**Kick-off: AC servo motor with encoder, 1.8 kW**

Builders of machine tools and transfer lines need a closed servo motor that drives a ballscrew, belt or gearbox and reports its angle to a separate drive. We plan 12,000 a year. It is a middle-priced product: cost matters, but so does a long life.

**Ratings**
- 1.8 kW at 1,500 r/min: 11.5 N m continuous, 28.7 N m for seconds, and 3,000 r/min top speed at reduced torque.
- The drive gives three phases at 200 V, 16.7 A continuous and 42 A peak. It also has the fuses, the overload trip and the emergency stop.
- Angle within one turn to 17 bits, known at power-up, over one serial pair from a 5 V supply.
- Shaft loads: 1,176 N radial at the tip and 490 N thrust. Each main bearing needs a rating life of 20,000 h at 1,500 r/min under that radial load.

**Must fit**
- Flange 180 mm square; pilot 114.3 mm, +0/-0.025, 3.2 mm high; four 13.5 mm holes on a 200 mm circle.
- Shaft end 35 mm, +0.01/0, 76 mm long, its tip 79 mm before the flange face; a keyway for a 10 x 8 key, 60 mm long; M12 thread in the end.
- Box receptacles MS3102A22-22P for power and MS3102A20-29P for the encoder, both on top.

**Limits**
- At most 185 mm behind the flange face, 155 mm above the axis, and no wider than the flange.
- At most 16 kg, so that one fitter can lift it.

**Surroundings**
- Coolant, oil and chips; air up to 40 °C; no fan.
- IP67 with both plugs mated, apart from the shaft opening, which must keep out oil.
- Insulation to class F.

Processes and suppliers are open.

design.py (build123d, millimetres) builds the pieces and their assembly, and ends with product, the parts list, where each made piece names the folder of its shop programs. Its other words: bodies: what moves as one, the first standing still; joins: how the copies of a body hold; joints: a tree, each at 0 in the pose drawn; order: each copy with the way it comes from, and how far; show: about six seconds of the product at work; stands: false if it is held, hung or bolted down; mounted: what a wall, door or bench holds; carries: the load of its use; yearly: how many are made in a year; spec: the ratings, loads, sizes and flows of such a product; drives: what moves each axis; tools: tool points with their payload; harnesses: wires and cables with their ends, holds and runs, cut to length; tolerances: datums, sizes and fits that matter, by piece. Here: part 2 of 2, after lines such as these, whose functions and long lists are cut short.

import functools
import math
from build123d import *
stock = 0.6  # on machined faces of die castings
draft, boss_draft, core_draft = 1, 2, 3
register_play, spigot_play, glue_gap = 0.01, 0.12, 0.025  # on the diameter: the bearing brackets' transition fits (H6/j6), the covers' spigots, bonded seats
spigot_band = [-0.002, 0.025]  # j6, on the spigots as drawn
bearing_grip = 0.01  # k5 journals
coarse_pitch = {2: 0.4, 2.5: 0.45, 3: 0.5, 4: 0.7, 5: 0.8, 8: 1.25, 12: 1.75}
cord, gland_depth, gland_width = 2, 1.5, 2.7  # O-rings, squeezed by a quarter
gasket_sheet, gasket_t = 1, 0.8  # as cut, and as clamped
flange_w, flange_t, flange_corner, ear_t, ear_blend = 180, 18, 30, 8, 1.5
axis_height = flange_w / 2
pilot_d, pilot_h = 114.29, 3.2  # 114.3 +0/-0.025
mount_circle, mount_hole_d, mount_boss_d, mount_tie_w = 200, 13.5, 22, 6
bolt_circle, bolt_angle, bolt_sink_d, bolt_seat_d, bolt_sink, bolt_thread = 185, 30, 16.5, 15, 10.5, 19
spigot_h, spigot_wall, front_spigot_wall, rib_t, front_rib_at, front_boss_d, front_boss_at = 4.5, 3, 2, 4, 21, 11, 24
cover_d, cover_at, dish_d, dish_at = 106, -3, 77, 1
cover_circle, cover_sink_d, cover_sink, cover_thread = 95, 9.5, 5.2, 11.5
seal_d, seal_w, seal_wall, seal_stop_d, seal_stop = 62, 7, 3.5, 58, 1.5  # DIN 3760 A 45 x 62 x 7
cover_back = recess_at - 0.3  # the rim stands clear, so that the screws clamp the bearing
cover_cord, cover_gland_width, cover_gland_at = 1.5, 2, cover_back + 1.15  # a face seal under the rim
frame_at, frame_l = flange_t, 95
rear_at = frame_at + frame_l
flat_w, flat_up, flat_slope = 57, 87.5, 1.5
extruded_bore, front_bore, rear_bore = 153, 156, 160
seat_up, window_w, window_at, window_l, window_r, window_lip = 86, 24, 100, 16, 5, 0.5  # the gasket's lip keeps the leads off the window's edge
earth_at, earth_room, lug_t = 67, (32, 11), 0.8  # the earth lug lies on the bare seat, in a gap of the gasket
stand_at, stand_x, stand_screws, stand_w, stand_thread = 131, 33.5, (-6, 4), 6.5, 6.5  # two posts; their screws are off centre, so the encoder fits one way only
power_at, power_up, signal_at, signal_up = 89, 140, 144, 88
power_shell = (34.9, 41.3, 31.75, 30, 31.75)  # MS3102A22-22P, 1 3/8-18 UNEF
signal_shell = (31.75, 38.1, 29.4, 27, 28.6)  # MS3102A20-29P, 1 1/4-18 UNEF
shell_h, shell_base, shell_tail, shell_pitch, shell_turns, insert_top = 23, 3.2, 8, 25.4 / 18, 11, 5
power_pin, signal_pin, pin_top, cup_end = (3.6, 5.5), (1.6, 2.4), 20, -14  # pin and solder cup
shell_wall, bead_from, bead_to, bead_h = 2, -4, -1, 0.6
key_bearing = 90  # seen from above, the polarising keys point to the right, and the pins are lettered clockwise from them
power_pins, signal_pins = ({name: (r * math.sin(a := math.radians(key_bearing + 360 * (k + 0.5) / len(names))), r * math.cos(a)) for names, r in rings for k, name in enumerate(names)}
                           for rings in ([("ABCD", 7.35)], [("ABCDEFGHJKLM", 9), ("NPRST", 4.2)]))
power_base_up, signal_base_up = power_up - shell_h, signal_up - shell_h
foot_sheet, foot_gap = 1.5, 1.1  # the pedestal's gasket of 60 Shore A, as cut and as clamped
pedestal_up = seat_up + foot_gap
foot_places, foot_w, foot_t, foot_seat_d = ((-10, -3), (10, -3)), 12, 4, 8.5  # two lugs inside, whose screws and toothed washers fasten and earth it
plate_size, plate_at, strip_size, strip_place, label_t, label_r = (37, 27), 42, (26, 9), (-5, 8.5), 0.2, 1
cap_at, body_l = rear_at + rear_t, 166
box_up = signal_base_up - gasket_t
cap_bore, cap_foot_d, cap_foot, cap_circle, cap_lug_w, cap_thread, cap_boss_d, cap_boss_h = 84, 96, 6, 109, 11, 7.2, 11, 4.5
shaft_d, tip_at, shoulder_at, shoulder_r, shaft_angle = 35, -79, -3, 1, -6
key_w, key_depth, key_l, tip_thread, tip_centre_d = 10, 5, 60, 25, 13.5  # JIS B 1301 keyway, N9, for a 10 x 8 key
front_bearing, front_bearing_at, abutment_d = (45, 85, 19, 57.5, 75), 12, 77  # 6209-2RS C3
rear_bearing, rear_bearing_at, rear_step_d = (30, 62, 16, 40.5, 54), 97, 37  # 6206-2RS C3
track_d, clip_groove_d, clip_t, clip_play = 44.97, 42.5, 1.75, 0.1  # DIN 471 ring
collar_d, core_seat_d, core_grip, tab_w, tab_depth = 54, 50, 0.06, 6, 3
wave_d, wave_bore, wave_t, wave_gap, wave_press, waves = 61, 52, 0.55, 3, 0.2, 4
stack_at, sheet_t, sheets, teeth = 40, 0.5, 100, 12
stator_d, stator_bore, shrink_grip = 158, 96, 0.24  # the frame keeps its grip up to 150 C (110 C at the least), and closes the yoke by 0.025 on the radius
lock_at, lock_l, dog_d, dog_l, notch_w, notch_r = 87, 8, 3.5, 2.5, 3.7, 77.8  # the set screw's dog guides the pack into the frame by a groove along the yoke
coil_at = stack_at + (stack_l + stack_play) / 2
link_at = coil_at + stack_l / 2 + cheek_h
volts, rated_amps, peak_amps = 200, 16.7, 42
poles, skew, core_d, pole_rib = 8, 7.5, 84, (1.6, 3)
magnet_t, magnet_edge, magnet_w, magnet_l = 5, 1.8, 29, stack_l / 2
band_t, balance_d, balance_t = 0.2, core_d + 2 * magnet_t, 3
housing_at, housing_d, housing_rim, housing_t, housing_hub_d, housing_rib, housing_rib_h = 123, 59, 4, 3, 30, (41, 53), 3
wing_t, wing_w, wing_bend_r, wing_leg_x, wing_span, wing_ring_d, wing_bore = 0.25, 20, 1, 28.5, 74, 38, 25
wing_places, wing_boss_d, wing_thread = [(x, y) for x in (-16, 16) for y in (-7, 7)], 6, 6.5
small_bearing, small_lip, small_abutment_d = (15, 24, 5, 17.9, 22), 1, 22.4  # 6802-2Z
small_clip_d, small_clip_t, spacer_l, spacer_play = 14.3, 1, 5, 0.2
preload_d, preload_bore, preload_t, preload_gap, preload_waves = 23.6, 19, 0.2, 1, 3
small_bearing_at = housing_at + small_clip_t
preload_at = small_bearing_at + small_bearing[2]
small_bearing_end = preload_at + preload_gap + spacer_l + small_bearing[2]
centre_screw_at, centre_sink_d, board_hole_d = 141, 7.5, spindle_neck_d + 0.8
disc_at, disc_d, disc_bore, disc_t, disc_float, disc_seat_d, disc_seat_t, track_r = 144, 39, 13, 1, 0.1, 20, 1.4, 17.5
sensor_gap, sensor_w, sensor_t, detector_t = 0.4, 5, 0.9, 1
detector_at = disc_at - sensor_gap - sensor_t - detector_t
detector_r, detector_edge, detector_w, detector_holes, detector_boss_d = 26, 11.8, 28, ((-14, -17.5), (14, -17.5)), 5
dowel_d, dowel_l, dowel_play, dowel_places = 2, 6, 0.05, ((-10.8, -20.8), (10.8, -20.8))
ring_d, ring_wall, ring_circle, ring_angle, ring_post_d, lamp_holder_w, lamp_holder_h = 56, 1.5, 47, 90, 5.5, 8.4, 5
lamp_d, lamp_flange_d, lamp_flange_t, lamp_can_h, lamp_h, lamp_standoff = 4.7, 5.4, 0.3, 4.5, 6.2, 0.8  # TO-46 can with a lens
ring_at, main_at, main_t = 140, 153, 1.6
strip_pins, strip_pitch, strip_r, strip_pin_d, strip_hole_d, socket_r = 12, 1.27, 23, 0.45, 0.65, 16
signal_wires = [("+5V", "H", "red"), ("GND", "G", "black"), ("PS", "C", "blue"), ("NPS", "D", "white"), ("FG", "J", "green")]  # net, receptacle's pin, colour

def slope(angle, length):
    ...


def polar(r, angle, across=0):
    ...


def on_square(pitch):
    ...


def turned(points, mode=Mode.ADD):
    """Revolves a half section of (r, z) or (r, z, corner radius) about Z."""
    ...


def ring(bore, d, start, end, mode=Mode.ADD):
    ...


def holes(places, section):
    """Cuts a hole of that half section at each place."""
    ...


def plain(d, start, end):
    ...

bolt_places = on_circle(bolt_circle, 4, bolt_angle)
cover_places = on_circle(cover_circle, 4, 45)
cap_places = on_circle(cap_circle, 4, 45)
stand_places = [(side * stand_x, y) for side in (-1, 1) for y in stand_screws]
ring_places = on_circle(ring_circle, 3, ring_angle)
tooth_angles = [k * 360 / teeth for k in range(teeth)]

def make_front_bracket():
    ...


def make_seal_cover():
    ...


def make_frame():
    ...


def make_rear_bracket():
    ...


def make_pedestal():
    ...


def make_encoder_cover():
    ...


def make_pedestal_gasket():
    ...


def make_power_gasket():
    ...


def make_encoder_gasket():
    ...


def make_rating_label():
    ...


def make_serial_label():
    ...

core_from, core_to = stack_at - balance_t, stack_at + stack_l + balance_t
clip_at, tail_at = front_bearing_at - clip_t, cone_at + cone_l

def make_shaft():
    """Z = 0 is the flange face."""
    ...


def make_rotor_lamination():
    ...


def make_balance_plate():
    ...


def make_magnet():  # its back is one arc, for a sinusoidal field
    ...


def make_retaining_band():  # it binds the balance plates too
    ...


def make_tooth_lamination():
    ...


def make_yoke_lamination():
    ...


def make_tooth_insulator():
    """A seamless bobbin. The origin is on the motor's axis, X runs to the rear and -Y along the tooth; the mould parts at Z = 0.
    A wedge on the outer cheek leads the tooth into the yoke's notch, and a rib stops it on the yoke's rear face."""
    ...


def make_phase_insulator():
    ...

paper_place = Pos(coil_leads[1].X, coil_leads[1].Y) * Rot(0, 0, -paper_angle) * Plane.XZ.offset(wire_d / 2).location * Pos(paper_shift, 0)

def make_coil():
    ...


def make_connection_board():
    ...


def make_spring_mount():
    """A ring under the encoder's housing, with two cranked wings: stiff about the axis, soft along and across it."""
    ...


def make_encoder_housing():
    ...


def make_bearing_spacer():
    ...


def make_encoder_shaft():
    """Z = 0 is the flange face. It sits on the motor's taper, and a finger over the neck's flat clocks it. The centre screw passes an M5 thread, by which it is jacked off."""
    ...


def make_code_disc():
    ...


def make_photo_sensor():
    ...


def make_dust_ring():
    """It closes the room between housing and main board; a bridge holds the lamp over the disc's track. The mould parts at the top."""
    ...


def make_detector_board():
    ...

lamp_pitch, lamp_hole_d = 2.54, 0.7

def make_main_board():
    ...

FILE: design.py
def make_pin_strip():
    """Z = 0 is the top of the detector board."""
    with BuildPart() as p:
        Box(strip_pins * strip_pitch, 2.1, 2.5, align=(Align.CENTER, Align.CENTER, Align.MIN))
        with BuildSketch(Plane.XY.offset(-detector_t - 0.4)):
            with GridLocations(strip_pitch, 0, strip_pins, 1):
                Circle(strip_pin_d / 2)
        extrude(amount=main_at + main_t - detector_at + 1.4)
    return p.part


def make_emitter():
    r, lens_r = lamp_d / 2, lamp_d / 2 - 0.3
    with BuildPart() as p:
        turned([(0, 0), *plain(lamp_flange_d, 0, lamp_flange_t), (r, lamp_flange_t), (r, lamp_can_h), (lens_r, lamp_can_h), (lens_r, lamp_h, 1.6), (0, lamp_h)])
        with BuildSketch():
            with GridLocations(lamp_pitch, 0, 2, 1):
                Circle(strip_pin_d / 2)
        extrude(amount=-lamp_standoff - main_t - 1)
    return p.part


# ======== Bought parts
def race(bore, d):
    """Pitch radius and ball radius."""
    return (bore + d) / 4, 0.15 * (d - bore)


def inner_ring(bore, d, wide, shoulder, _):
    """With the balls"""
    pitch_r, ball_r = race(bore, d)
    with BuildPart() as p:
        turned([(bore / 2, 0, 1), (shoulder / 2, 0), (shoulder / 2, wide), (bore / 2, wide, 1)])
        with Locations((0, 0, wide / 2)), PolarLocations(pitch_r, 9, 20):
            Sphere(ball_r - 0.02)
    return p.part


def outer_ring(bore, d, wide, inner, shoulder):
    """With the seals."""
    with BuildPart() as p:
        turned([(shoulder / 2, 0), (d / 2, 0, 1), (d / 2, wide, 1), (shoulder / 2, wide)])
        for z in (0.5, wide - 1.5):
            ring(inner + 0.2, shoulder + 1, z, z + 1)
        with Locations((0, 0, wide / 2)):
            Torus(*race(bore, d), mode=Mode.SUBTRACT)
    return p.part


def small_rings():
    bore, d, wide, inner, shoulder = small_bearing
    with BuildPart() as turning:
        turned([(bore / 2, 0, 0.25), (inner / 2, 0), (inner / 2, wide), (bore / 2, wide, 0.25)])
    with BuildPart() as standing:
        turned([(shoulder / 2, 0), (d / 2, 0, 0.25), (d / 2, wide, 0.25), (shoulder / 2, wide)])
        ring(inner + 0.2, shoulder, 0.3, wide - 0.3)
    return turning.part, standing.part


def make_oil_seal():
    """The sprung lip faces the load."""
    r, outer = track_d / 2, seal_d / 2
    with BuildPart() as p:
        turned([(outer, 0), (outer, seal_w - 0.8), (outer - 0.6, seal_w), (r + 0.8, seal_w), (r + 0.8, 4), (r, 2.4), (r, 1.8), (r + 0.8, 0.8), (r + 3, 0.8, 0.8),
                (r + 3, seal_w - 2, 0.8), (outer - 2, seal_w - 2, 0.8), (outer - 2, 0)])
    return p.part


def snap_ring(groove_d, thick, back, lug_d, eye_d):
    """DIN 471: widest at its back, with two eyes at the gap."""
    r, shift = groove_d / 2, back / 5
    with BuildPart() as p:
        with BuildSketch():
            with Locations((0, -shift)):
                Circle(r + back - shift)
            with Locations([polar(r + 0.45 * lug_d, 90 + side * math.degrees(0.55 * lug_d / r)) for side in (-1, 1)]):
                Circle(lug_d / 2)
                Circle(eye_d / 2, mode=Mode.SUBTRACT)
            Circle(r, mode=Mode.SUBTRACT)
            Rectangle(eye_d, groove_d, align=(Align.CENTER, Align.MIN), mode=Mode.SUBTRACT)
        extrude(amount=thick)
    return p.part


def wave_washer(bore, d, thick, gap, crests):
    swing, count = (gap + wave_press - thick) / 2, 12 * crests
    with BuildPart() as p:
        with BuildLine(mode=Mode.PRIVATE):
            rims = [Spline([(*polar(across / 2, 360 * k / count), swing * (1 - math.cos(math.tau * crests * k / count))) for k in range(count)], periodic=True) for across in (bore, d)]
        add(Solid.extrude(Face.make_surface_from_curves(rims[0].edge(), rims[1].edge()), (0, 0, thick)))
    return p.part


def o_ring(bore, thick=cord):
    with BuildPart() as p:
        Torus((bore + thick) / 2, thick / 2)
    return p.part


def make_dowel():
    with BuildPart() as p:
        ring(0, dowel_d, 0, dowel_l)
        chamfer(p.edges().filter_by(GeomType.CIRCLE), dowel_d / 10)
    return p.part


def beaded(d):
    """A round that passes through the insert's height, with the bead that retains it."""
    return plain(d, -shell_tail, bead_from) + plain(d + 2 * bead_h, bead_from, bead_to) + plain(d, bead_to, insert_top)


def receptacle_shell(thread, base, pitch, bore, tail):
    """Z = 0 is the underside of the square base."""
    crest, root, first = thread / 2, thread / 2 - 0.75, shell_h - 2 - shell_turns * shell_pitch
    turns = [(r, first + (k + f) * shell_pitch) for k in range(shell_turns) for r, f in ((root, 0.1), (crest, 0.43), (crest, 0.57), (root, 0.9))]
    with BuildPart() as p:
        with BuildSketch():
            RectangleRounded(base, base, 3.5)
            with Locations(on_square(pitch)):
                Circle(1.6, mode=Mode.SUBTRACT)
        extrude(amount=shell_base)
        turned([(0, -shell_tail), (tail / 2, -shell_tail), (tail / 2, 0), (root, 0), *turns, (root, shell_h, 0.5), (0, shell_h)])
        holes([(0, 0)], beaded(tail - 2 * shell_wall) + plain(bore, insert_top, shell_h))
        with Locations(Rot(0, 0, 90 - key_bearing) * Pos(bore / 2, 0, insert_top)):  # polarising key
            Box(2, 1.6, shell_h - insert_top - 1, align=(Align.CENTER, Align.CENTER, Align.MIN))
    return p.part


def receptacle_insert(shell, places, pin):
    with BuildPart() as p:
        turned([(0, -shell_tail), *beaded(shell[4] - 2 * shell_wall), (0, insert_top)])
        holes(list(places.values()), beaded(pin[0]))
    return p.part


def contact(d, cup, top):
    with BuildPart() as p:
        turned([(0, cup_end), (cup / 2, cup_end), (cup / 2, -shell_tail), *beaded(d)[:-1], (d / 2, top, 0.45 * d), (0, top)])
    return p.part


def shank(m, long):
    return [(0, -long), (0.38 * m, -long), (m / 2, 0.12 * m - long), (m / 2, 0)]


def cap_screw(m, long):
    head, key = {3: (5.5, 2.5), 4: (7, 3), 5: (8.5, 4), 8: (13, 6)}[m]
    with BuildPart() as p:
        turned([*shank(m, long), (head / 2, 0), (head / 2, 0.9 * m), (head / 2 - 0.1 * m, m), (0, m)])
        with BuildSketch(Plane.XY.offset(m)):
            RegularPolygon(key / 2, 6, major_radius=False)
        extrude(amount=-0.55 * m, mode=Mode.SUBTRACT)
    return p.part


def pan_screw(m, long):
    head, high = {2: (4, 1.6), 2.5: (5, 2.1), 3: (5.6, 2.4), 4: (8, 3.1)}[m]
    with BuildPart() as p:
        turned([*shank(m, long), (head / 2, 0), (head / 2, high, 0.55 * high), (0, high)])
        with BuildSketch(Plane.XY.offset(high)):
            Rectangle(m, m / 4)
            Rectangle(m / 4, m)
        extrude(amount=-0.6 * high, mode=Mode.SUBTRACT)
    return p.part


washer_d, washer_t = {3: 5.6, 4: 8, 8: 12.7}, {3: 1, 4: 0.5, 8: 2}


def make_stator_set_screw():
    with BuildPart() as p:
        turned([(0, -lock_l), *plain(dog_d, -lock_l, dog_l - lock_l), *shank(5, lock_l - dog_l)[1:], (0, 0)])
        with BuildSketch():
            RegularPolygon(1.25, 6, major_radius=False)
        extrude(amount=-2.5, mode=Mode.SUBTRACT)
    return p.part


def make_earth_washer():
    with BuildPart() as p:
        ring(4.3, washer_d[4], 0, washer_t[4])
        with PolarLocations(washer_d[4] / 2, 8):
            Box(2, 1, 2 * washer_t[4], mode=Mode.SUBTRACT)
    return p.part


def lock_washer(m):
    with BuildPart() as p:
        ring(m + 0.1, washer_d[m], 0, washer_t[m])
        Box(washer_d[m], 0.3 * washer_t[m], washer_t[m], align=(Align.MIN, Align.CENTER, Align.MIN), mode=Mode.SUBTRACT)
    return p.part


# ======== Places
motor = Plane((0, 0, axis_height), x_dir=(-1, 0, 0), z_dir=(0, 1, 0)).location
magnet_places = [(stack_at + row * magnet_l, k * 360 / poles + (0.5 - row) * skew) for row in (0, 1) for k in range(poles)]
over, end_over = Rot(0, 180, 0), Rot(180, 0, 0)


def at(z, place=(0, 0), angle=0):
    """On or beside the axis, z behind the flange face."""
    return motor * Pos(*place, z) * Rot(0, 0, angle)


def on_shaft(z, angle=0):
    return at(z, angle=shaft_angle + angle)


def outward(angle):
    x, y = polar(1, angle)
    return [-x, 0, y]


def on_top(z, up, place=(0, 0)):
    return Pos(place[0], z + place[1], axis_height + up)


def point(location):
    return [round(v, 2) for v in location.position]


if __name__ == "__main__":
    tooth_lamination, yoke_lamination, rotor_lamination = make_tooth_lamination(), make_yoke_lamination(), make_rotor_lamination()
    insulator, coil, paper, magnet, balance_plate = make_tooth_insulator(), make_coil(), make_phase_insulator(), make_magnet(), make_balance_plate()
    (small_inner, small_outer), large_washer, small_washer, toothed_washer, dowel = small_rings(), lock_washer(8), lock_washer(3), make_earth_washer(), make_dowel()
    power_contact, signal_contact = contact(*power_pin, pin_top), contact(*signal_pin, pin_top - 3)
    cap_screw, pan_screw = functools.cache(cap_screw), functools.cache(pan_screw)
    layers = [stack_at + k * sheet_t for k in range(sheets)]
    coil_places = [at(coil_at, angle=a) for a in tooth_angles]
    earth_point, feet = on_top(earth_at, seat_up + lug_t), [on_top(power_at, pedestal_up + foot_t, p) for p in foot_places]
    small_bearings = [at(small_bearing_at), at(small_bearing_end - small_bearing[2])]
    bolts = [at(bolt_sink, p) * over for p in bolt_places] + [at(cap_at, p) for p in bolt_places]
    squeeze = (gasket_sheet - gasket_t) / 2
    assembly = Compound(children=[
        at(frame_at) * make_frame(),  # Frame-1
        at(0) * make_front_bracket(),  # Front bracket-1
        at(0) * make_seal_cover(),  # Seal cover-1
        at(rear_at) * make_rear_bracket(),  # Rear bracket-1
        at(cap_at) * make_encoder_cover(),  # Encoder cover-1
        on_top(power_at, pedestal_up) * make_pedestal(),  # Pedestal-1
        *[place * large_washer for place in bolts],  # Lock washer
        *[place * Pos(0, 0, washer_t[8]) * cap_screw(8, 25) for place in bolts],  # Bracket screw
        *[at(cover_at + cover_sink, p) * over * cap_screw(5, 14) for p in cover_places],  # Seal cover screw
        *[at(cap_at + cap_foot, p) * cap_screw(4, 12) for p in cap_places],  # Encoder cover screw
        at(frame_at + gland_depth / 2) * o_ring(front_bore),  # Front O-ring-1
        at(rear_at - gland_depth / 2) * o_ring(rear_bore),  # Rear O-ring-1
        at(cap_at + gland_depth / 2) * o_ring(cap_bore),  # Encoder cover O-ring-1
        at((cover_back + cover_gland_at) / 2) * o_ring(front_bearing[1], cover_cord),  # Seal cover O-ring-1
        at(dish_at) * make_oil_seal(),  # Oil seal-1
        on_top(plate_at, flat_up) * make_rating_label(),  # Rating label-1
        on_top(0, flange_w / 2 - slope(draft, strip_place[1] + stock), strip_place) * Rot(-draft, 0, 0) * make_serial_label(),  # Serial label-1
        on_top(power_at, seat_up - (foot_sheet - foot_gap) / 2) * make_pedestal_gasket(),  # Pedestal gasket-1
        on_top(power_at, power_base_up - gasket_t - squeeze) * make_power_gasket(),  # Power gasket-1
        on_top(signal_at, box_up - squeeze) * make_encoder_gasket(),  # Encoder gasket-1
        on_top(power_at, power_base_up) * receptacle_shell(*power_shell),  # Power receptacle-1
        on_top(power_at, power_base_up) * receptacle_insert(power_shell, power_pins, power_pin),  # Power receptacle insert-1
        *[on_top(power_at, power_base_up, p) * power_contact for p in power_pins.values()],  # Power pin
        on_top(signal_at, signal_base_up) * receptacle_shell(*signal_shell),  # Encoder receptacle-1
        on_top(signal_at, signal_base_up) * receptacle_insert(signal_shell, signal_pins, signal_pin),  # Encoder receptacle insert-1
        *[on_top(signal_at, signal_base_up, p) * signal_contact for p in signal_pins.values()],  # Signal pin
        *[on_top(power_at, power_base_up + shell_base, p) * small_washer for p in on_square(power_shell[2])],  # Small lock washer
        *[on_top(power_at, power_base_up + shell_base + washer_t[3], p) * pan_screw(3, 10) for p in on_square(power_shell[2])],  # Receptacle screw
        *[on_top(signal_at, signal_base_up + shell_base, p) * pan_screw(3, 10) for p in on_square(signal_shell[2])],  # Receptacle screw
        *[place * toothed_washer for place in (earth_point, *feet)],  # Earth lock washer
        earth_point * Pos(0, 0, washer_t[4]) * pan_screw(4, 8),  # Earth screw-1
        *[place * Pos(0, 0, washer_t[4]) * pan_screw(4, 12) for place in feet],  # Pedestal screw
        on_top(lock_at, notch_r + lock_l) * make_stator_set_screw(),  # Stator set screw-1
        *[at(z) * yoke_lamination for z in layers],  # Yoke lamination
        *[at(z) * tooth_lamination for z in layers],  # Tooth lamination
        *[place * Plane((0, 0, 0), x_dir=(0, 0, 1), z_dir=(0, -1, 0)).location * insulator for place in coil_places],  # Tooth insulator
        *[place * coil for place in coil_places],  # Coil
        *[place * paper_place * paper for place in coil_places],  # Phase insulator
        at(link_at) * make_connection_board(),  # Connection board-1
        on_shaft(0) * make_shaft(),  # Shaft-1
        *[on_shaft(z) * rotor_lamination for z in layers[:sheets // 2]],  # Rotor lamination
        *[on_shaft(z + sheet_t) * over * rotor_lamination for z in layers[sheets // 2:]],  # Rotor lamination
        *[at(z) * balance_plate for z in (core_from, core_to - balance_t)],  # Balance plate
        *[on_shaft(z, a) * magnet for z, a in magnet_places],  # Magnet
        at(stack_at) * make_retaining_band(),  # Retaining band-1
        at(front_bearing_at) * inner_ring(*front_bearing),  # Front bearing inner ring-1
        at(front_bearing_at) * outer_ring(*front_bearing),  # Front bearing outer ring-1
        at(rear_bearing_at) * inner_ring(*rear_bearing),  # Rear bearing inner ring-1
        at(rear_bearing_at) * outer_ring(*rear_bearing),  # Rear bearing outer ring-1
        at(clip_at) * snap_ring(clip_groove_d, clip_t, 4.7, 6.7, 2.5),  # Snap ring-1
        at(rear_at - wave_press) * wave_washer(wave_bore, wave_d, wave_t, wave_gap, waves),  # Wave washer-1
        at(0) * make_encoder_housing(),  # Encoder housing-1
        at(housing_at - wing_t) * make_spring_mount(),  # Spring mount-1
        *[at(housing_at - wing_t, p) * over * pan_screw(2.5, 6) for p in wing_places],  # Spring mount screw
        *[at(stand_at + wing_t, p) * cap_screw(3, 6) for p in stand_places],  # Encoder screw
        at(centre_screw_at) * cap_screw(4, 16),  # Centre screw-1
        at(small_bearing_at - small_clip_t) * snap_ring(small_clip_d, small_clip_t, 2.2, 3.6, 1.7),  # Encoder snap ring-1
        at(preload_at - wave_press / 2) * wave_washer(preload_bore, preload_d, preload_t, preload_gap, preload_waves),  # Encoder wave washer-1
        at(preload_at + preload_gap) * make_bearing_spacer(),  # Bearing spacer-1
        *[place * small_inner for place in small_bearings],  # Encoder bearing inner ring
        *[place * small_outer for place in small_bearings],  # Encoder bearing outer ring
        on_shaft(0) * make_encoder_shaft(),  # Encoder shaft-1
        at(disc_at) * make_code_disc(),  # Code disc-1
        at(detector_at) * make_detector_board(),  # Detector board-1
        at(detector_at + detector_t, (0, -track_r)) * make_photo_sensor(),  # Photo sensor-1
        *[at(detector_at + 2 * detector_t - dowel_l, p) * dowel for p in dowel_places],  # Detector dowel
        at(detector_at + detector_t, (0, -strip_r)) * make_pin_strip(),  # Pin strip-1
        *[at(detector_at + detector_t, p) * pan_screw(2, 5) for p in detector_holes],  # Detector screw
        at(ring_at) * make_dust_ring(),  # Dust ring-1
        at(main_at - lamp_standoff, (0, -track_r)) * end_over * make_emitter(),  # Emitter-1
        at(main_at) * make_main_board(),  # Main board-1
        *[at(main_at + main_t, p) * pan_screw(2.5, 20) for p in ring_places],  # Board screw
    ])


# ======== Product
def copies(name, count, first=1):
    return [f"{name}-{k}" for k in range(first, first + count)]


def made(folder, material, finish, **more):
    return {"folder": folder, "material": material, "finish": finish, **more}


def bought(name, material, finish, grams, **more):
    return {"bought": name, "material": material, "finish": finish, "grams": grams, **more}


def screw(name, finish="blackened steel"):
    return {"bought": name, "finish": finish}


def put(names, way=None, travel=60, **more):
    return {"put": [names] if isinstance(names, str) else names, **({"from": way, "travel": travel} if way else {}), **more}


def stacked(stack):
    return [put(stack[0]), *[put(sheet, rear, 20) for sheet in stack[1:]]]


def bearing(name, k=1):
    return [f"{name} bearing inner ring-{k}", f"{name} bearing outer ring-{k}"]


def fit(d, z, size, **more):
    return {"at": [0, -d / 2, z], "size": size, **more}


front, rear, above, below = [0, -1, 0], [0, 1, 0], [0, 0, 1], [0, 0, -1]
die_cast, sheet_steel, black = "aluminium A380", "electrical steel M400-50A", "#1b1f1e paint"
yoke_stack, tooth_stack, rotor_stack = (copies(f"{name} lamination", sheets) for name in ("Yoke", "Tooth", "Rotor"))
insulators, coils, papers, magnets = copies("Tooth insulator", teeth), copies("Coil", teeth), copies("Phase insulator", teeth), copies("Magnet", 2 * poles)
power_name, signal_name = "MS3102A22-22P box receptacle, 4 pins, 46 A 500 V", "MS3102A20-29P box receptacle, 17 pins, 13 A"
power_unit = ["Power receptacle-1", "Power receptacle insert-1", *copies("Power pin", len(power_pins))]
signal_unit = ["Encoder receptacle-1", "Encoder receptacle insert-1", *copies("Signal pin", len(signal_pins))]
front_name, rear_name = "deep groove ball bearing 6209-2RS C3, 45 x 85 x 19", "deep groove ball bearing 6206-2RS C3, 30 x 62 x 16"
thread_locked = [(["Centre screw-1"], "Shaft-1"), (["Stator set screw-1"], "Frame-1"), (copies("Seal cover screw", 4), "Front bracket-1"),
                 (copies("Encoder cover screw", 4) + copies("Encoder screw", 4), "Rear bracket-1"), (copies("Receptacle screw", 4, 5), "Encoder cover-1"),
                 (copies("Board screw", 3) + copies("Detector screw", 2) + copies("Spring mount screw", 4), "Encoder housing-1")]


def cup(z, base_up, place):
    return point(on_top(z, base_up + cup_end, place))


def power_lead(net, pin, colour, after, start, way, length):
    """It reaches out of the pedestal, where it is soldered to the lifted receptacle; the slack then lies in a loop."""
    return {"name": f"Lead {net}", "after": after,
            "ends": {"start": start, "pin": {"on": f"Power pin-{'ABCD'.index(pin) + 1}", "by": "solder", "at": cup(power_at, power_base_up, power_pins[pin]), "out": below}},
            "runs": [{"via": ["start", length, *way, "pin"], "cover": f"{colour.split('-')[0]} sleeve"}],
            "wires": [[net, "start.1", "pin.1", f"2.5 mm2 {colour} PTFE 600 V", *([] if net == "PE" else [rated_amps])]]}


def phase_lead(k, colour, loop, lane, length):
    """Soldered to the connection board on the bench; it loops behind the board, and rises through the frame's window."""
    way = [point(at(link_at + 6, polar(r, angle))) for r, angle in loop] + [point(on_top(window_at + 3, stator_d / 2 + 3, (lane, 0)))]
    return power_lead("UVW"[k], "ABC"[k], colour, "Pedestal screw-2", {"board": "Connection board-1", "ref": f"J{k + 1}", "after": "Connection board-1"}, way, length)

# Supplies, both from the separate drive, which has the fuses, the overload trip and the emergency stop's contactor:
#   200 V three-phase, 16.7 A (42 A peak): power pins A, B, C -> leads U, V, W -> connection board -> 3 phases of 2 x 2 coils in star
#   protective earth: pin D -> earth screw on the frame -> pedestal by its two screws and toothed washers, brackets by their bare joint faces
#   5 V, 100 mA: encoder pins H, G -> main board -> lamp, and by the pin strip the detector board; serial data on C, D; frame ground on J
harnesses = [
    phase_lead(0, "red", [(60, 158), (67, 140), (67, 120), (70, 103)], 6, 150),
    phase_lead(1, "white", [(58, 12), (68, 25), (69, 45), (70, 65), (73, 78)], -8, 160),
    phase_lead(2, "blue", [(46, 66), (57, 60), (63, 74), (69, 88)], -1, 110),
    power_lead("PE", "D", "green-yellow", "Pedestal screw-2", {"on": "Frame-1", "by": "ring M4", "at": point(on_top(earth_at, seat_up)), "out": [-1, 0, 0], "row": above, "after": "Earth lock washer-1"},
               [point(on_top(earth_at + y, seat_up + z, (x, 0))) for x, y, z in ((-17, 1, 8), (-8, 3, 14), (8, 5, 14), (14, 17, 16), (20, 28, 12), (14, 30, 3))], 110),
    {"name": "Encoder harness", "after": "Encoder cover O-ring-1",  # soldered to the loose receptacle on the bench; its plug then passes the gasket and the cover's box
     "ends": {"plug": {"board": "Main board-1", "ref": "J1"},
              "pins": {"on": "Encoder receptacle-1", "by": "solder", "at": cup(signal_at, signal_base_up, (0, 0)), "out": below, "after": "Encoder receptacle-1",
                       "pins": {pin: cup(signal_at, signal_base_up, signal_pins[pin]) for _, pin, _ in signal_wires}}},
     "runs": [{"via": ["plug", 90, *[point(at(z, polar(ring_d / 2 + 6, a))) for z, a in ((main_at + 3, 15), (main_at - 1, 45), (main_at - 5, 70))], "pins"], "cover": "twisted"}],
     "wires": [[net, f"plug.{k}", f"pins.{pin}", f"AWG26 {colour} PTFE", 0.1] for k, (net, pin, colour) in enumerate(signal_wires, 1)]},
]

product = {
    "name": "AC servo motor with encoder, 1.8 kW, 180 mm flange",
    "yearly": 12000,
    "pieces": {
        "Frame": made("frame", "aluminium 6063-T6", black),
        "Front bracket": made("front_bracket", die_cast, "aluminium"),  # bright where it is turned; its edges and relief ring are painted black
        "Seal cover": made("seal_cover", die_cast, "aluminium"),
        "Rear bracket": made("rear_bracket", die_cast, black),
        "Encoder cover": made("encoder_cover", die_cast, black),
        "Pedestal": made("pedestal", die_cast, black),
        "Rating label": made("rating_label", "PET", "white plastic"),
        "Serial label": made("serial_label", "PET", "white plastic"),
        "Pedestal gasket": made("pedestal_gasket", "rubber NBR", "black rubber"),
        "Power gasket": made("power_gasket", "rubber NBR", "black rubber"),
        "Encoder gasket": made("encoder_gasket", "rubber NBR", "black rubber"),
        "Yoke lamination": made("yoke_lamination", sheet_steel, "steel"),
        "Tooth lamination": made("tooth_lamination", sheet_steel, "steel"),
        "Tooth insulator": made("tooth_insulator", "PPS-GF40", "#c9b98a plastic"),
        "Coil": made("coil", "copper", "copper"),
        "Phase insulator": made("phase_insulator", "PET", "#efe6cf plastic"),  # self-adhesive class F laminate of aramid paper and polyester film
        "Connection board": made("connection_board", "FR4", "green"),
        "Shaft": made("shaft", "steel C45", "steel"),
        "Rotor lamination": made("rotor_lamination", sheet_steel, "steel"),
        "Balance plate": made("balance_plate", "stainless steel 304", "stainless steel"),
        "Spring mount": made("spring_mount", "stainless spring steel 301", "stainless steel", flexible=True),
        "Bearing spacer": made("bearing_spacer", "aluminium 6061-T6", "aluminium"),
        "Encoder housing": made("encoder_housing", die_cast, "aluminium"),
        "Encoder shaft": made("encoder_shaft", "stainless steel 303", "stainless steel"),
        "Dust ring": made("dust_ring", "PBT-GF30", "black plastic"),
        "Detector board": made("detector_board", "FR4", "green"),
        "Main board": made("main_board", "FR4", "green"),
        "Magnet": bought("NdFeB arc magnet N48SH, 29 x 25 x 5, nickel plated", "NdFeB", "nickel", 22),
        "Retaining band": bought("glass banding tape 0.2, class F, resin impregnated", "fabric", "#c8b45a plastic", 6),  # soft as it is wound on, hard once cured
        "Front bearing inner ring": bought(front_name, "bearing steel 100Cr6", "steel", 130),
        "Front bearing outer ring": bought(front_name, "bearing steel 100Cr6", "steel", 290),
        "Rear bearing inner ring": bought(rear_name, "bearing steel 100Cr6", "steel", 60),
        "Rear bearing outer ring": bought(rear_name, "bearing steel 100Cr6", "steel", 140),
        "Encoder bearing inner ring": {"bought": "BEARING 6802"},
        "Encoder bearing outer ring": {"bought": "BEARING 6802"},
        "Snap ring": bought("circlip DIN 471 45 x 1.75", "spring steel", "blackened steel", 7.5, flexible=True),
        "Wave washer": bought("wave spring washer for a 62 mm bearing, 52 x 61 x 0.55, 4 waves, 4.5 high, 140 N at 3", "spring steel", "blackened steel", 3.4, flexible=True),  # drawn near its fitted height
        "Encoder snap ring": bought("circlip DIN 471 15 x 1", "spring steel", "blackened steel", 0.7, flexible=True),
        "Encoder wave washer": bought("wave spring washer for a 24 mm bearing, 19 x 23.6 x 0.2, 3 waves, 2.2 high, 18 N at 1", "spring steel", "blackened steel", 0.25, flexible=True),  # likewise
        "Oil seal": bought("rotary shaft lip seal DIN 3760 A 45 x 62 x 7", "rubber NBR", "black rubber", 15),
        "Front O-ring": {"bought": f"ORING {front_bore}x{cord}"},
        "Rear O-ring": {"bought": f"ORING {rear_bore}x{cord}"},
        "Encoder cover O-ring": {"bought": f"ORING {cap_bore}x{cord}"},
        "Seal cover O-ring": {"bought": f"ORING {front_bearing[1]}x{cover_cord}"},
        "Power receptacle": bought(power_name, "aluminium", "#969e94 paint", 32),  # both shells are plated grey-green and have diallyl phthalate inserts
        "Power receptacle insert": bought(power_name, "bakelite", "#30322e plastic", 9),
        "Power pin": bought(power_name, "brass", "silver", 3.5),
        "Encoder receptacle": bought(signal_name, "aluminium", "#969e94 paint", 27),
        "Encoder receptacle insert": bought(signal_name, "bakelite", "#30322e plastic", 7),
        "Signal pin": bought(signal_name, "brass", "silver", 0.6),
        "Code disc": bought("chromed glass code disc 39 x 13 x 1, nonius tracks of 1024, 1023 and 992 lines", "glass", "clear", 2.6),
        "Detector dowel": {"bought": f"ISO2338 {dowel_d}x{dowel_l}"},
        "Photo sensor": bought("photodiode array iC-PN3924, 5 V, optical QFN32", "epoxy", "black plastic", 0.06),
        "Pin strip": bought("board stacking pin header 1 x 12, pitch 1.27", "brass", "gold", 0.3),
        "Emitter": bought("collimated infrared encoder LED iC-TL85, 850 nm, 50 mA, 125 C, TO-46 can with lens", "steel", "nickel", 0.3),
        "Lock washer": bought("spring lock washer DIN 7980 8", "spring steel", "blackened steel", 1.1),
        "Small lock washer": bought("spring lock washer DIN 7980 3", "spring steel", "blackened steel", 0.1),
        "Earth lock washer": bought("toothed lock washer DIN 6797 A 4.3", "spring steel", "zinc steel", 0.1),
        "Bracket screw": screw("ISO4762 M8x25"),
        "Seal cover screw": screw("ISO4762 M5x14"),  # tightened crosswise to 2 N m only, as the cover's rim stands clear
        "Encoder cover screw": screw("ISO4762 M4x12"),
        "Encoder screw": screw("ISO4762 M3x6"),
        "Centre screw": screw("ISO4762 M4x16"),
        "Pedestal screw": screw("ISO7045 M4x12", "zinc steel"),  # tightened to 1.5 N m
        "Receptacle screw": screw("ISO7045 M3x10"),
        "Earth screw": screw("ISO7045 M4x8", "zinc steel"),
        "Board screw": screw("ISO7045 M2.5x20", "zinc steel"),
        "Detector screw": screw("ISO7045 M2x5", "zinc steel"),
        "Spring mount screw": screw("ISO7045 M2.5x6", "zinc steel"),
        "Stator set screw": bought("dog point set screw ISO 4028 M5x8", "steel", "blackened steel", 0.8,
                                   threads=[{"male": True, "d": 5, "pitch": coarse_pitch[5], "from": [0, 0, 0], "to": [0, 0, dog_l - lock_l]}]),
    },
    "bodies": {
        "stator": ["Frame-1"],
        "rotor": ["Shaft-1", *rotor_stack, *magnets, *copies("Balance plate", 2), "Retaining band-1", "Snap ring-1", "Front bearing inner ring-1", "Rear bearing inner ring-1",
                  "Centre screw-1", "Encoder snap ring-1", "Encoder shaft-1", "Code disc-1", *copies("Encoder bearing inner ring", 2)],
    },
    "joins": [
        *[[a, b, "glue"] for stack in (yoke_stack, tooth_stack, rotor_stack) for a, b in zip(stack[1:], stack)],  # bonding varnish, baked under pressure
        *[[tooth, yoke, "glue"] for tooth, yoke in zip(tooth_stack, yoke_stack)],  # epoxy in the notches; the yoke is warmed to 120 C, which makes 0.11 of room over each tip
        *[[yoke, "Frame-1", "press"] for yoke in yoke_stack],  # shrunk into the frame at 180 C
        *[[coil, "Connection board-1", "solder"] for coil in coils],  # the stator is then dipped in class F varnish and baked, which bonds coils, insulators and teeth
        *[[coil, bobbin, "linked"] for coil, bobbin in zip(coils, insulators)],
        *[[paper, coil, "glue"] for paper, coil in zip(papers, coils)],
        *[[piece, "Shaft-1", "press"] for piece in (*rotor_stack, *copies("Balance plate", 2), "Front bearing inner ring-1", "Rear bearing inner ring-1")],  # the core is pressed on as one pack, at 150 C
        *[[magnet, rotor_stack[k // poles * sheets // 2 + sheets // 4], "glue"] for k, magnet in enumerate(magnets)],
        *[["Retaining band-1", piece, "glue"] for piece in (*magnets, *copies("Balance plate", 2))],
        ["Oil seal-1", "Seal cover-1", "press"],
        *[[screw_copy, piece, "glue"] for screws, piece in thread_locked for screw_copy in screws],
        # the encoder's four rings cure while the wave washer, held by the snap ring, pushes the outer ones apart
        *[[race_ring, seat, "glue"] for k in (1, 2) for race_ring, seat in zip(bearing("Encoder", k), ("Encoder shaft-1", "Encoder housing-1"))],
        ["Code disc-1", "Encoder shaft-1", "glue"],  # chrome side to the sensor; its tracks are centred to 0.005 under a microscope on the running shaft, then the glue is cured by UV
        *[[dowel, "Encoder housing-1", "press"] for dowel in copies("Detector dowel", 2)],
        ["Photo sensor-1", "Detector board-1", "solder"],
        ["Pin strip-1", "Detector board-1", "solder"],
        ["Pin strip-1", "Main board-1", "solder"],
        ["Emitter-1", "Main board-1", "solder"],
        ["Rating label-1", "Frame-1", "glue"],
        ["Serial label-1", "Front bracket-1", "glue"],
    ],
    "joints": [{"name": "shaft", "type": "hinge", "on": "stator", "moves": "rotor", "at": point(at(front_bearing_at + front_bearing[2] / 2)), "axis": front}],
    # 90 turns a path, magnets at 100 C: 12.2 N m in the air gap at 16.7 A, with 3% of ripple from peak to peak, and 29.8 at 42 A, less about 0.3 of drag.
    # The rated torque holds up to 1,500 r/min; the back EMF is about 150 V at 3,000.
    "drives": [{"joint": "shaft", "by": ["Coil-1", "Magnet-1"], "rated": 11.5, "peak": 28.7, "speed": 3000 * 6, "brake": False}],
    "tools": [{"on": "Shaft-1", "at": point(at(tip_at)), "payload_kg": 120}],  # it carries no payload; this is the allowed radial load, 1,176 N
    "order": [
        *[{"group": f"wound bobbin {k}", "steps": [put(bobbin), put(coil, in_place="wound"), put(paper, outward(a - 90), 20)]}
          for k, (bobbin, coil, paper, a) in enumerate(zip(insulators, coils, papers, tooth_angles), 1)],
        {"group": "wound star", "steps": [*stacked(tooth_stack), *[put(f"@wound bobbin {k}", outward(a), 30) for k, a in enumerate(tooth_angles, 1)]]},
        {"group": "wired board", "steps": [put("Connection board-1")]},
        {"group": "stator pack", "steps": [*stacked(yoke_stack), put("@wound star", rear, 90), put("@wired board", rear)]},
        {"group": "rotor core", "steps": stacked(rotor_stack)},
        {"group": "rotor pack", "steps": [put("Shaft-1"), put("Balance plate-1", rear, 110), put("@rotor core", rear, 110),
                                          *[put(magnet, outward(shaft_angle + a), 20) for magnet, (_, a) in zip(magnets, magnet_places)],
                                          put("Balance plate-2", rear), put("Retaining band-1", in_place="wound"), put(bearing("Rear"), rear)]},
        {"group": "front end", "steps": [put("Front bracket-1"), put(bearing("Front"), front), put("Front O-ring-1", rear), put("@rotor pack", rear, 130), put("Snap ring-1", front, 110)]},
        {"group": "seal", "steps": [put("Seal cover-1"), put("Oil seal-1", front), put("Seal cover O-ring-1", rear)]},
        {"group": "detector", "steps": [put("Detector board-1"), put("Photo sensor-1", rear), put("Pin strip-1", rear)]},
        {"group": "encoder", "steps": [put("Encoder housing-1"), put(copies("Detector dowel", 2), rear),
                                       put(bearing("Encoder", 2), front), put("Bearing spacer-1", front), put("Encoder wave washer-1", front), put(bearing("Encoder"), front),
                                       put("Encoder shaft-1", rear), put("Encoder snap ring-1", front), put("Spring mount-1", front), put(copies("Spring mount screw", 4), front),
                                       put("@detector", rear), put(copies("Detector screw", 2), rear), put("Code disc-1", rear),
                                       put("Dust ring-1", rear), put("Emitter-1", rear), put("Main board-1", rear), put(copies("Board screw", 3), rear)]},
        {"group": "rear end", "steps": [put("Rear bracket-1"), put("Wave washer-1", front), put("Rear O-ring-1", front)]},
        {"group": "wired receptacle", "steps": [put(signal_unit), put("Encoder gasket-1", below)]},
        {"group": "cap", "steps": [put("Encoder cover-1"), put("@wired receptacle", above), put(copies("Receptacle screw", 4, 5), above)]},
        put("Frame-1"), put("Stator set screw-1", above), put("@stator pack", rear, 110),  # the set screw is tightened and locked once the frame is cold
        put("Pedestal gasket-1", above), put("Earth lock washer-1", above), put("Earth screw-1", above),
        put("Pedestal-1", above), put(copies("Earth lock washer", 2, 2), above), put(copies("Pedestal screw", 2), above),
        put("Power gasket-1", above), put(power_unit, above), put(copies("Small lock washer", 4), above), put(copies("Receptacle screw", 4), above),
        put("@front end", front, 150), put(copies("Lock washer", 4), front), put(copies("Bracket screw", 4), front), put("@seal", front, 110), put(copies("Seal cover screw", 4), front),
        put("@rear end", rear), put(copies("Lock washer", 4, 5), rear), put(copies("Bracket screw", 4, 5), rear),
        put("@encoder", rear), put("Centre screw-1", rear), put(copies("Encoder screw", 4), rear),
        put("Encoder cover O-ring-1", rear), put("@cap", rear), put(copies("Encoder cover screw", 4), rear),
        put(["Rating label-1", "Serial label-1"], above),
    ],
    "harnesses": harnesses,
    "tolerances": {  # on the sizes as drawn
        "Shaft": {"features": [fit(shaft_d, tip_at + key_l, [0, 0.01], position=0.02), fit(core_seat_d + core_grip, coil_at, "js5"),
                               fit(front_bearing[0] + bearing_grip, front_bearing_at + front_bearing[2] / 2, [-0.008, 0.003]),  # k5
                               fit(rear_bearing[0] + bearing_grip, rear_bearing_at + rear_bearing[2] / 2, [-0.008, 0.001])]},  # k5
        "Front bracket": {"features": [fit(pilot_d, -pilot_h / 2, [-0.015, 0.01], position=0.025), fit(front_bore - register_play, flange_t + spigot_h / 2, spigot_band)]},
        "Rear bracket": {"features": [fit(rear_bore - register_play, -spigot_h / 2, spigot_band)]},
        "Frame": {"features": [fit(front_bore, spigot_h, "H6"), fit(stator_d, coil_at - frame_at, "JS6"), fit(rear_bore, frame_l - spigot_h, "H6")]},
        "Balance plate": {"features": [fit(core_seat_d, balance_t / 2, "H7")]},
        "Rotor lamination": {"features": [fit(core_seat_d, sheet_t / 2, [-0.04, 0.04])]},
        "Yoke lamination": {"features": [fit(stator_d + shrink_grip, sheet_t / 2, [-0.06, 0.06])]},
    },
    "show": [{"move": {"shaft": 90}, "seconds": 0.8}, {"move": {"shaft": -90}, "seconds": 1.2}, {"move": {"shaft": 720}, "seconds": 3, "steady": True}, {"move": {"shaft": 360}, "seconds": 1.2}],
    "carries": [{"on": ["Shaft-1"], "newtons": 1176}, {"on": ["Shaft-1"], "newtons": 490, "way": rear}],
    "stands": False,
    "mounted": ["Front bracket-1"],
    "spec": {"size": [flange_w, body_l - tip_at, axis_height + power_up], "grams": 14000, "volts": volts, "watts": 1800, "ip": 67,  # watts at the shaft; IP67 with both plugs mated, and apart from the shaft's opening
             "mates": [["Front bracket-1", f"PCD {mount_circle}"], ["Shaft-1", "M12"]],
             "loads": [{"joint": "shaft", "newton_metres": 28.7}, {"on": "Shaft-1", "newtons": 1176, "way": [0, 0, -1], "at": point(at(tip_at))}]},
}
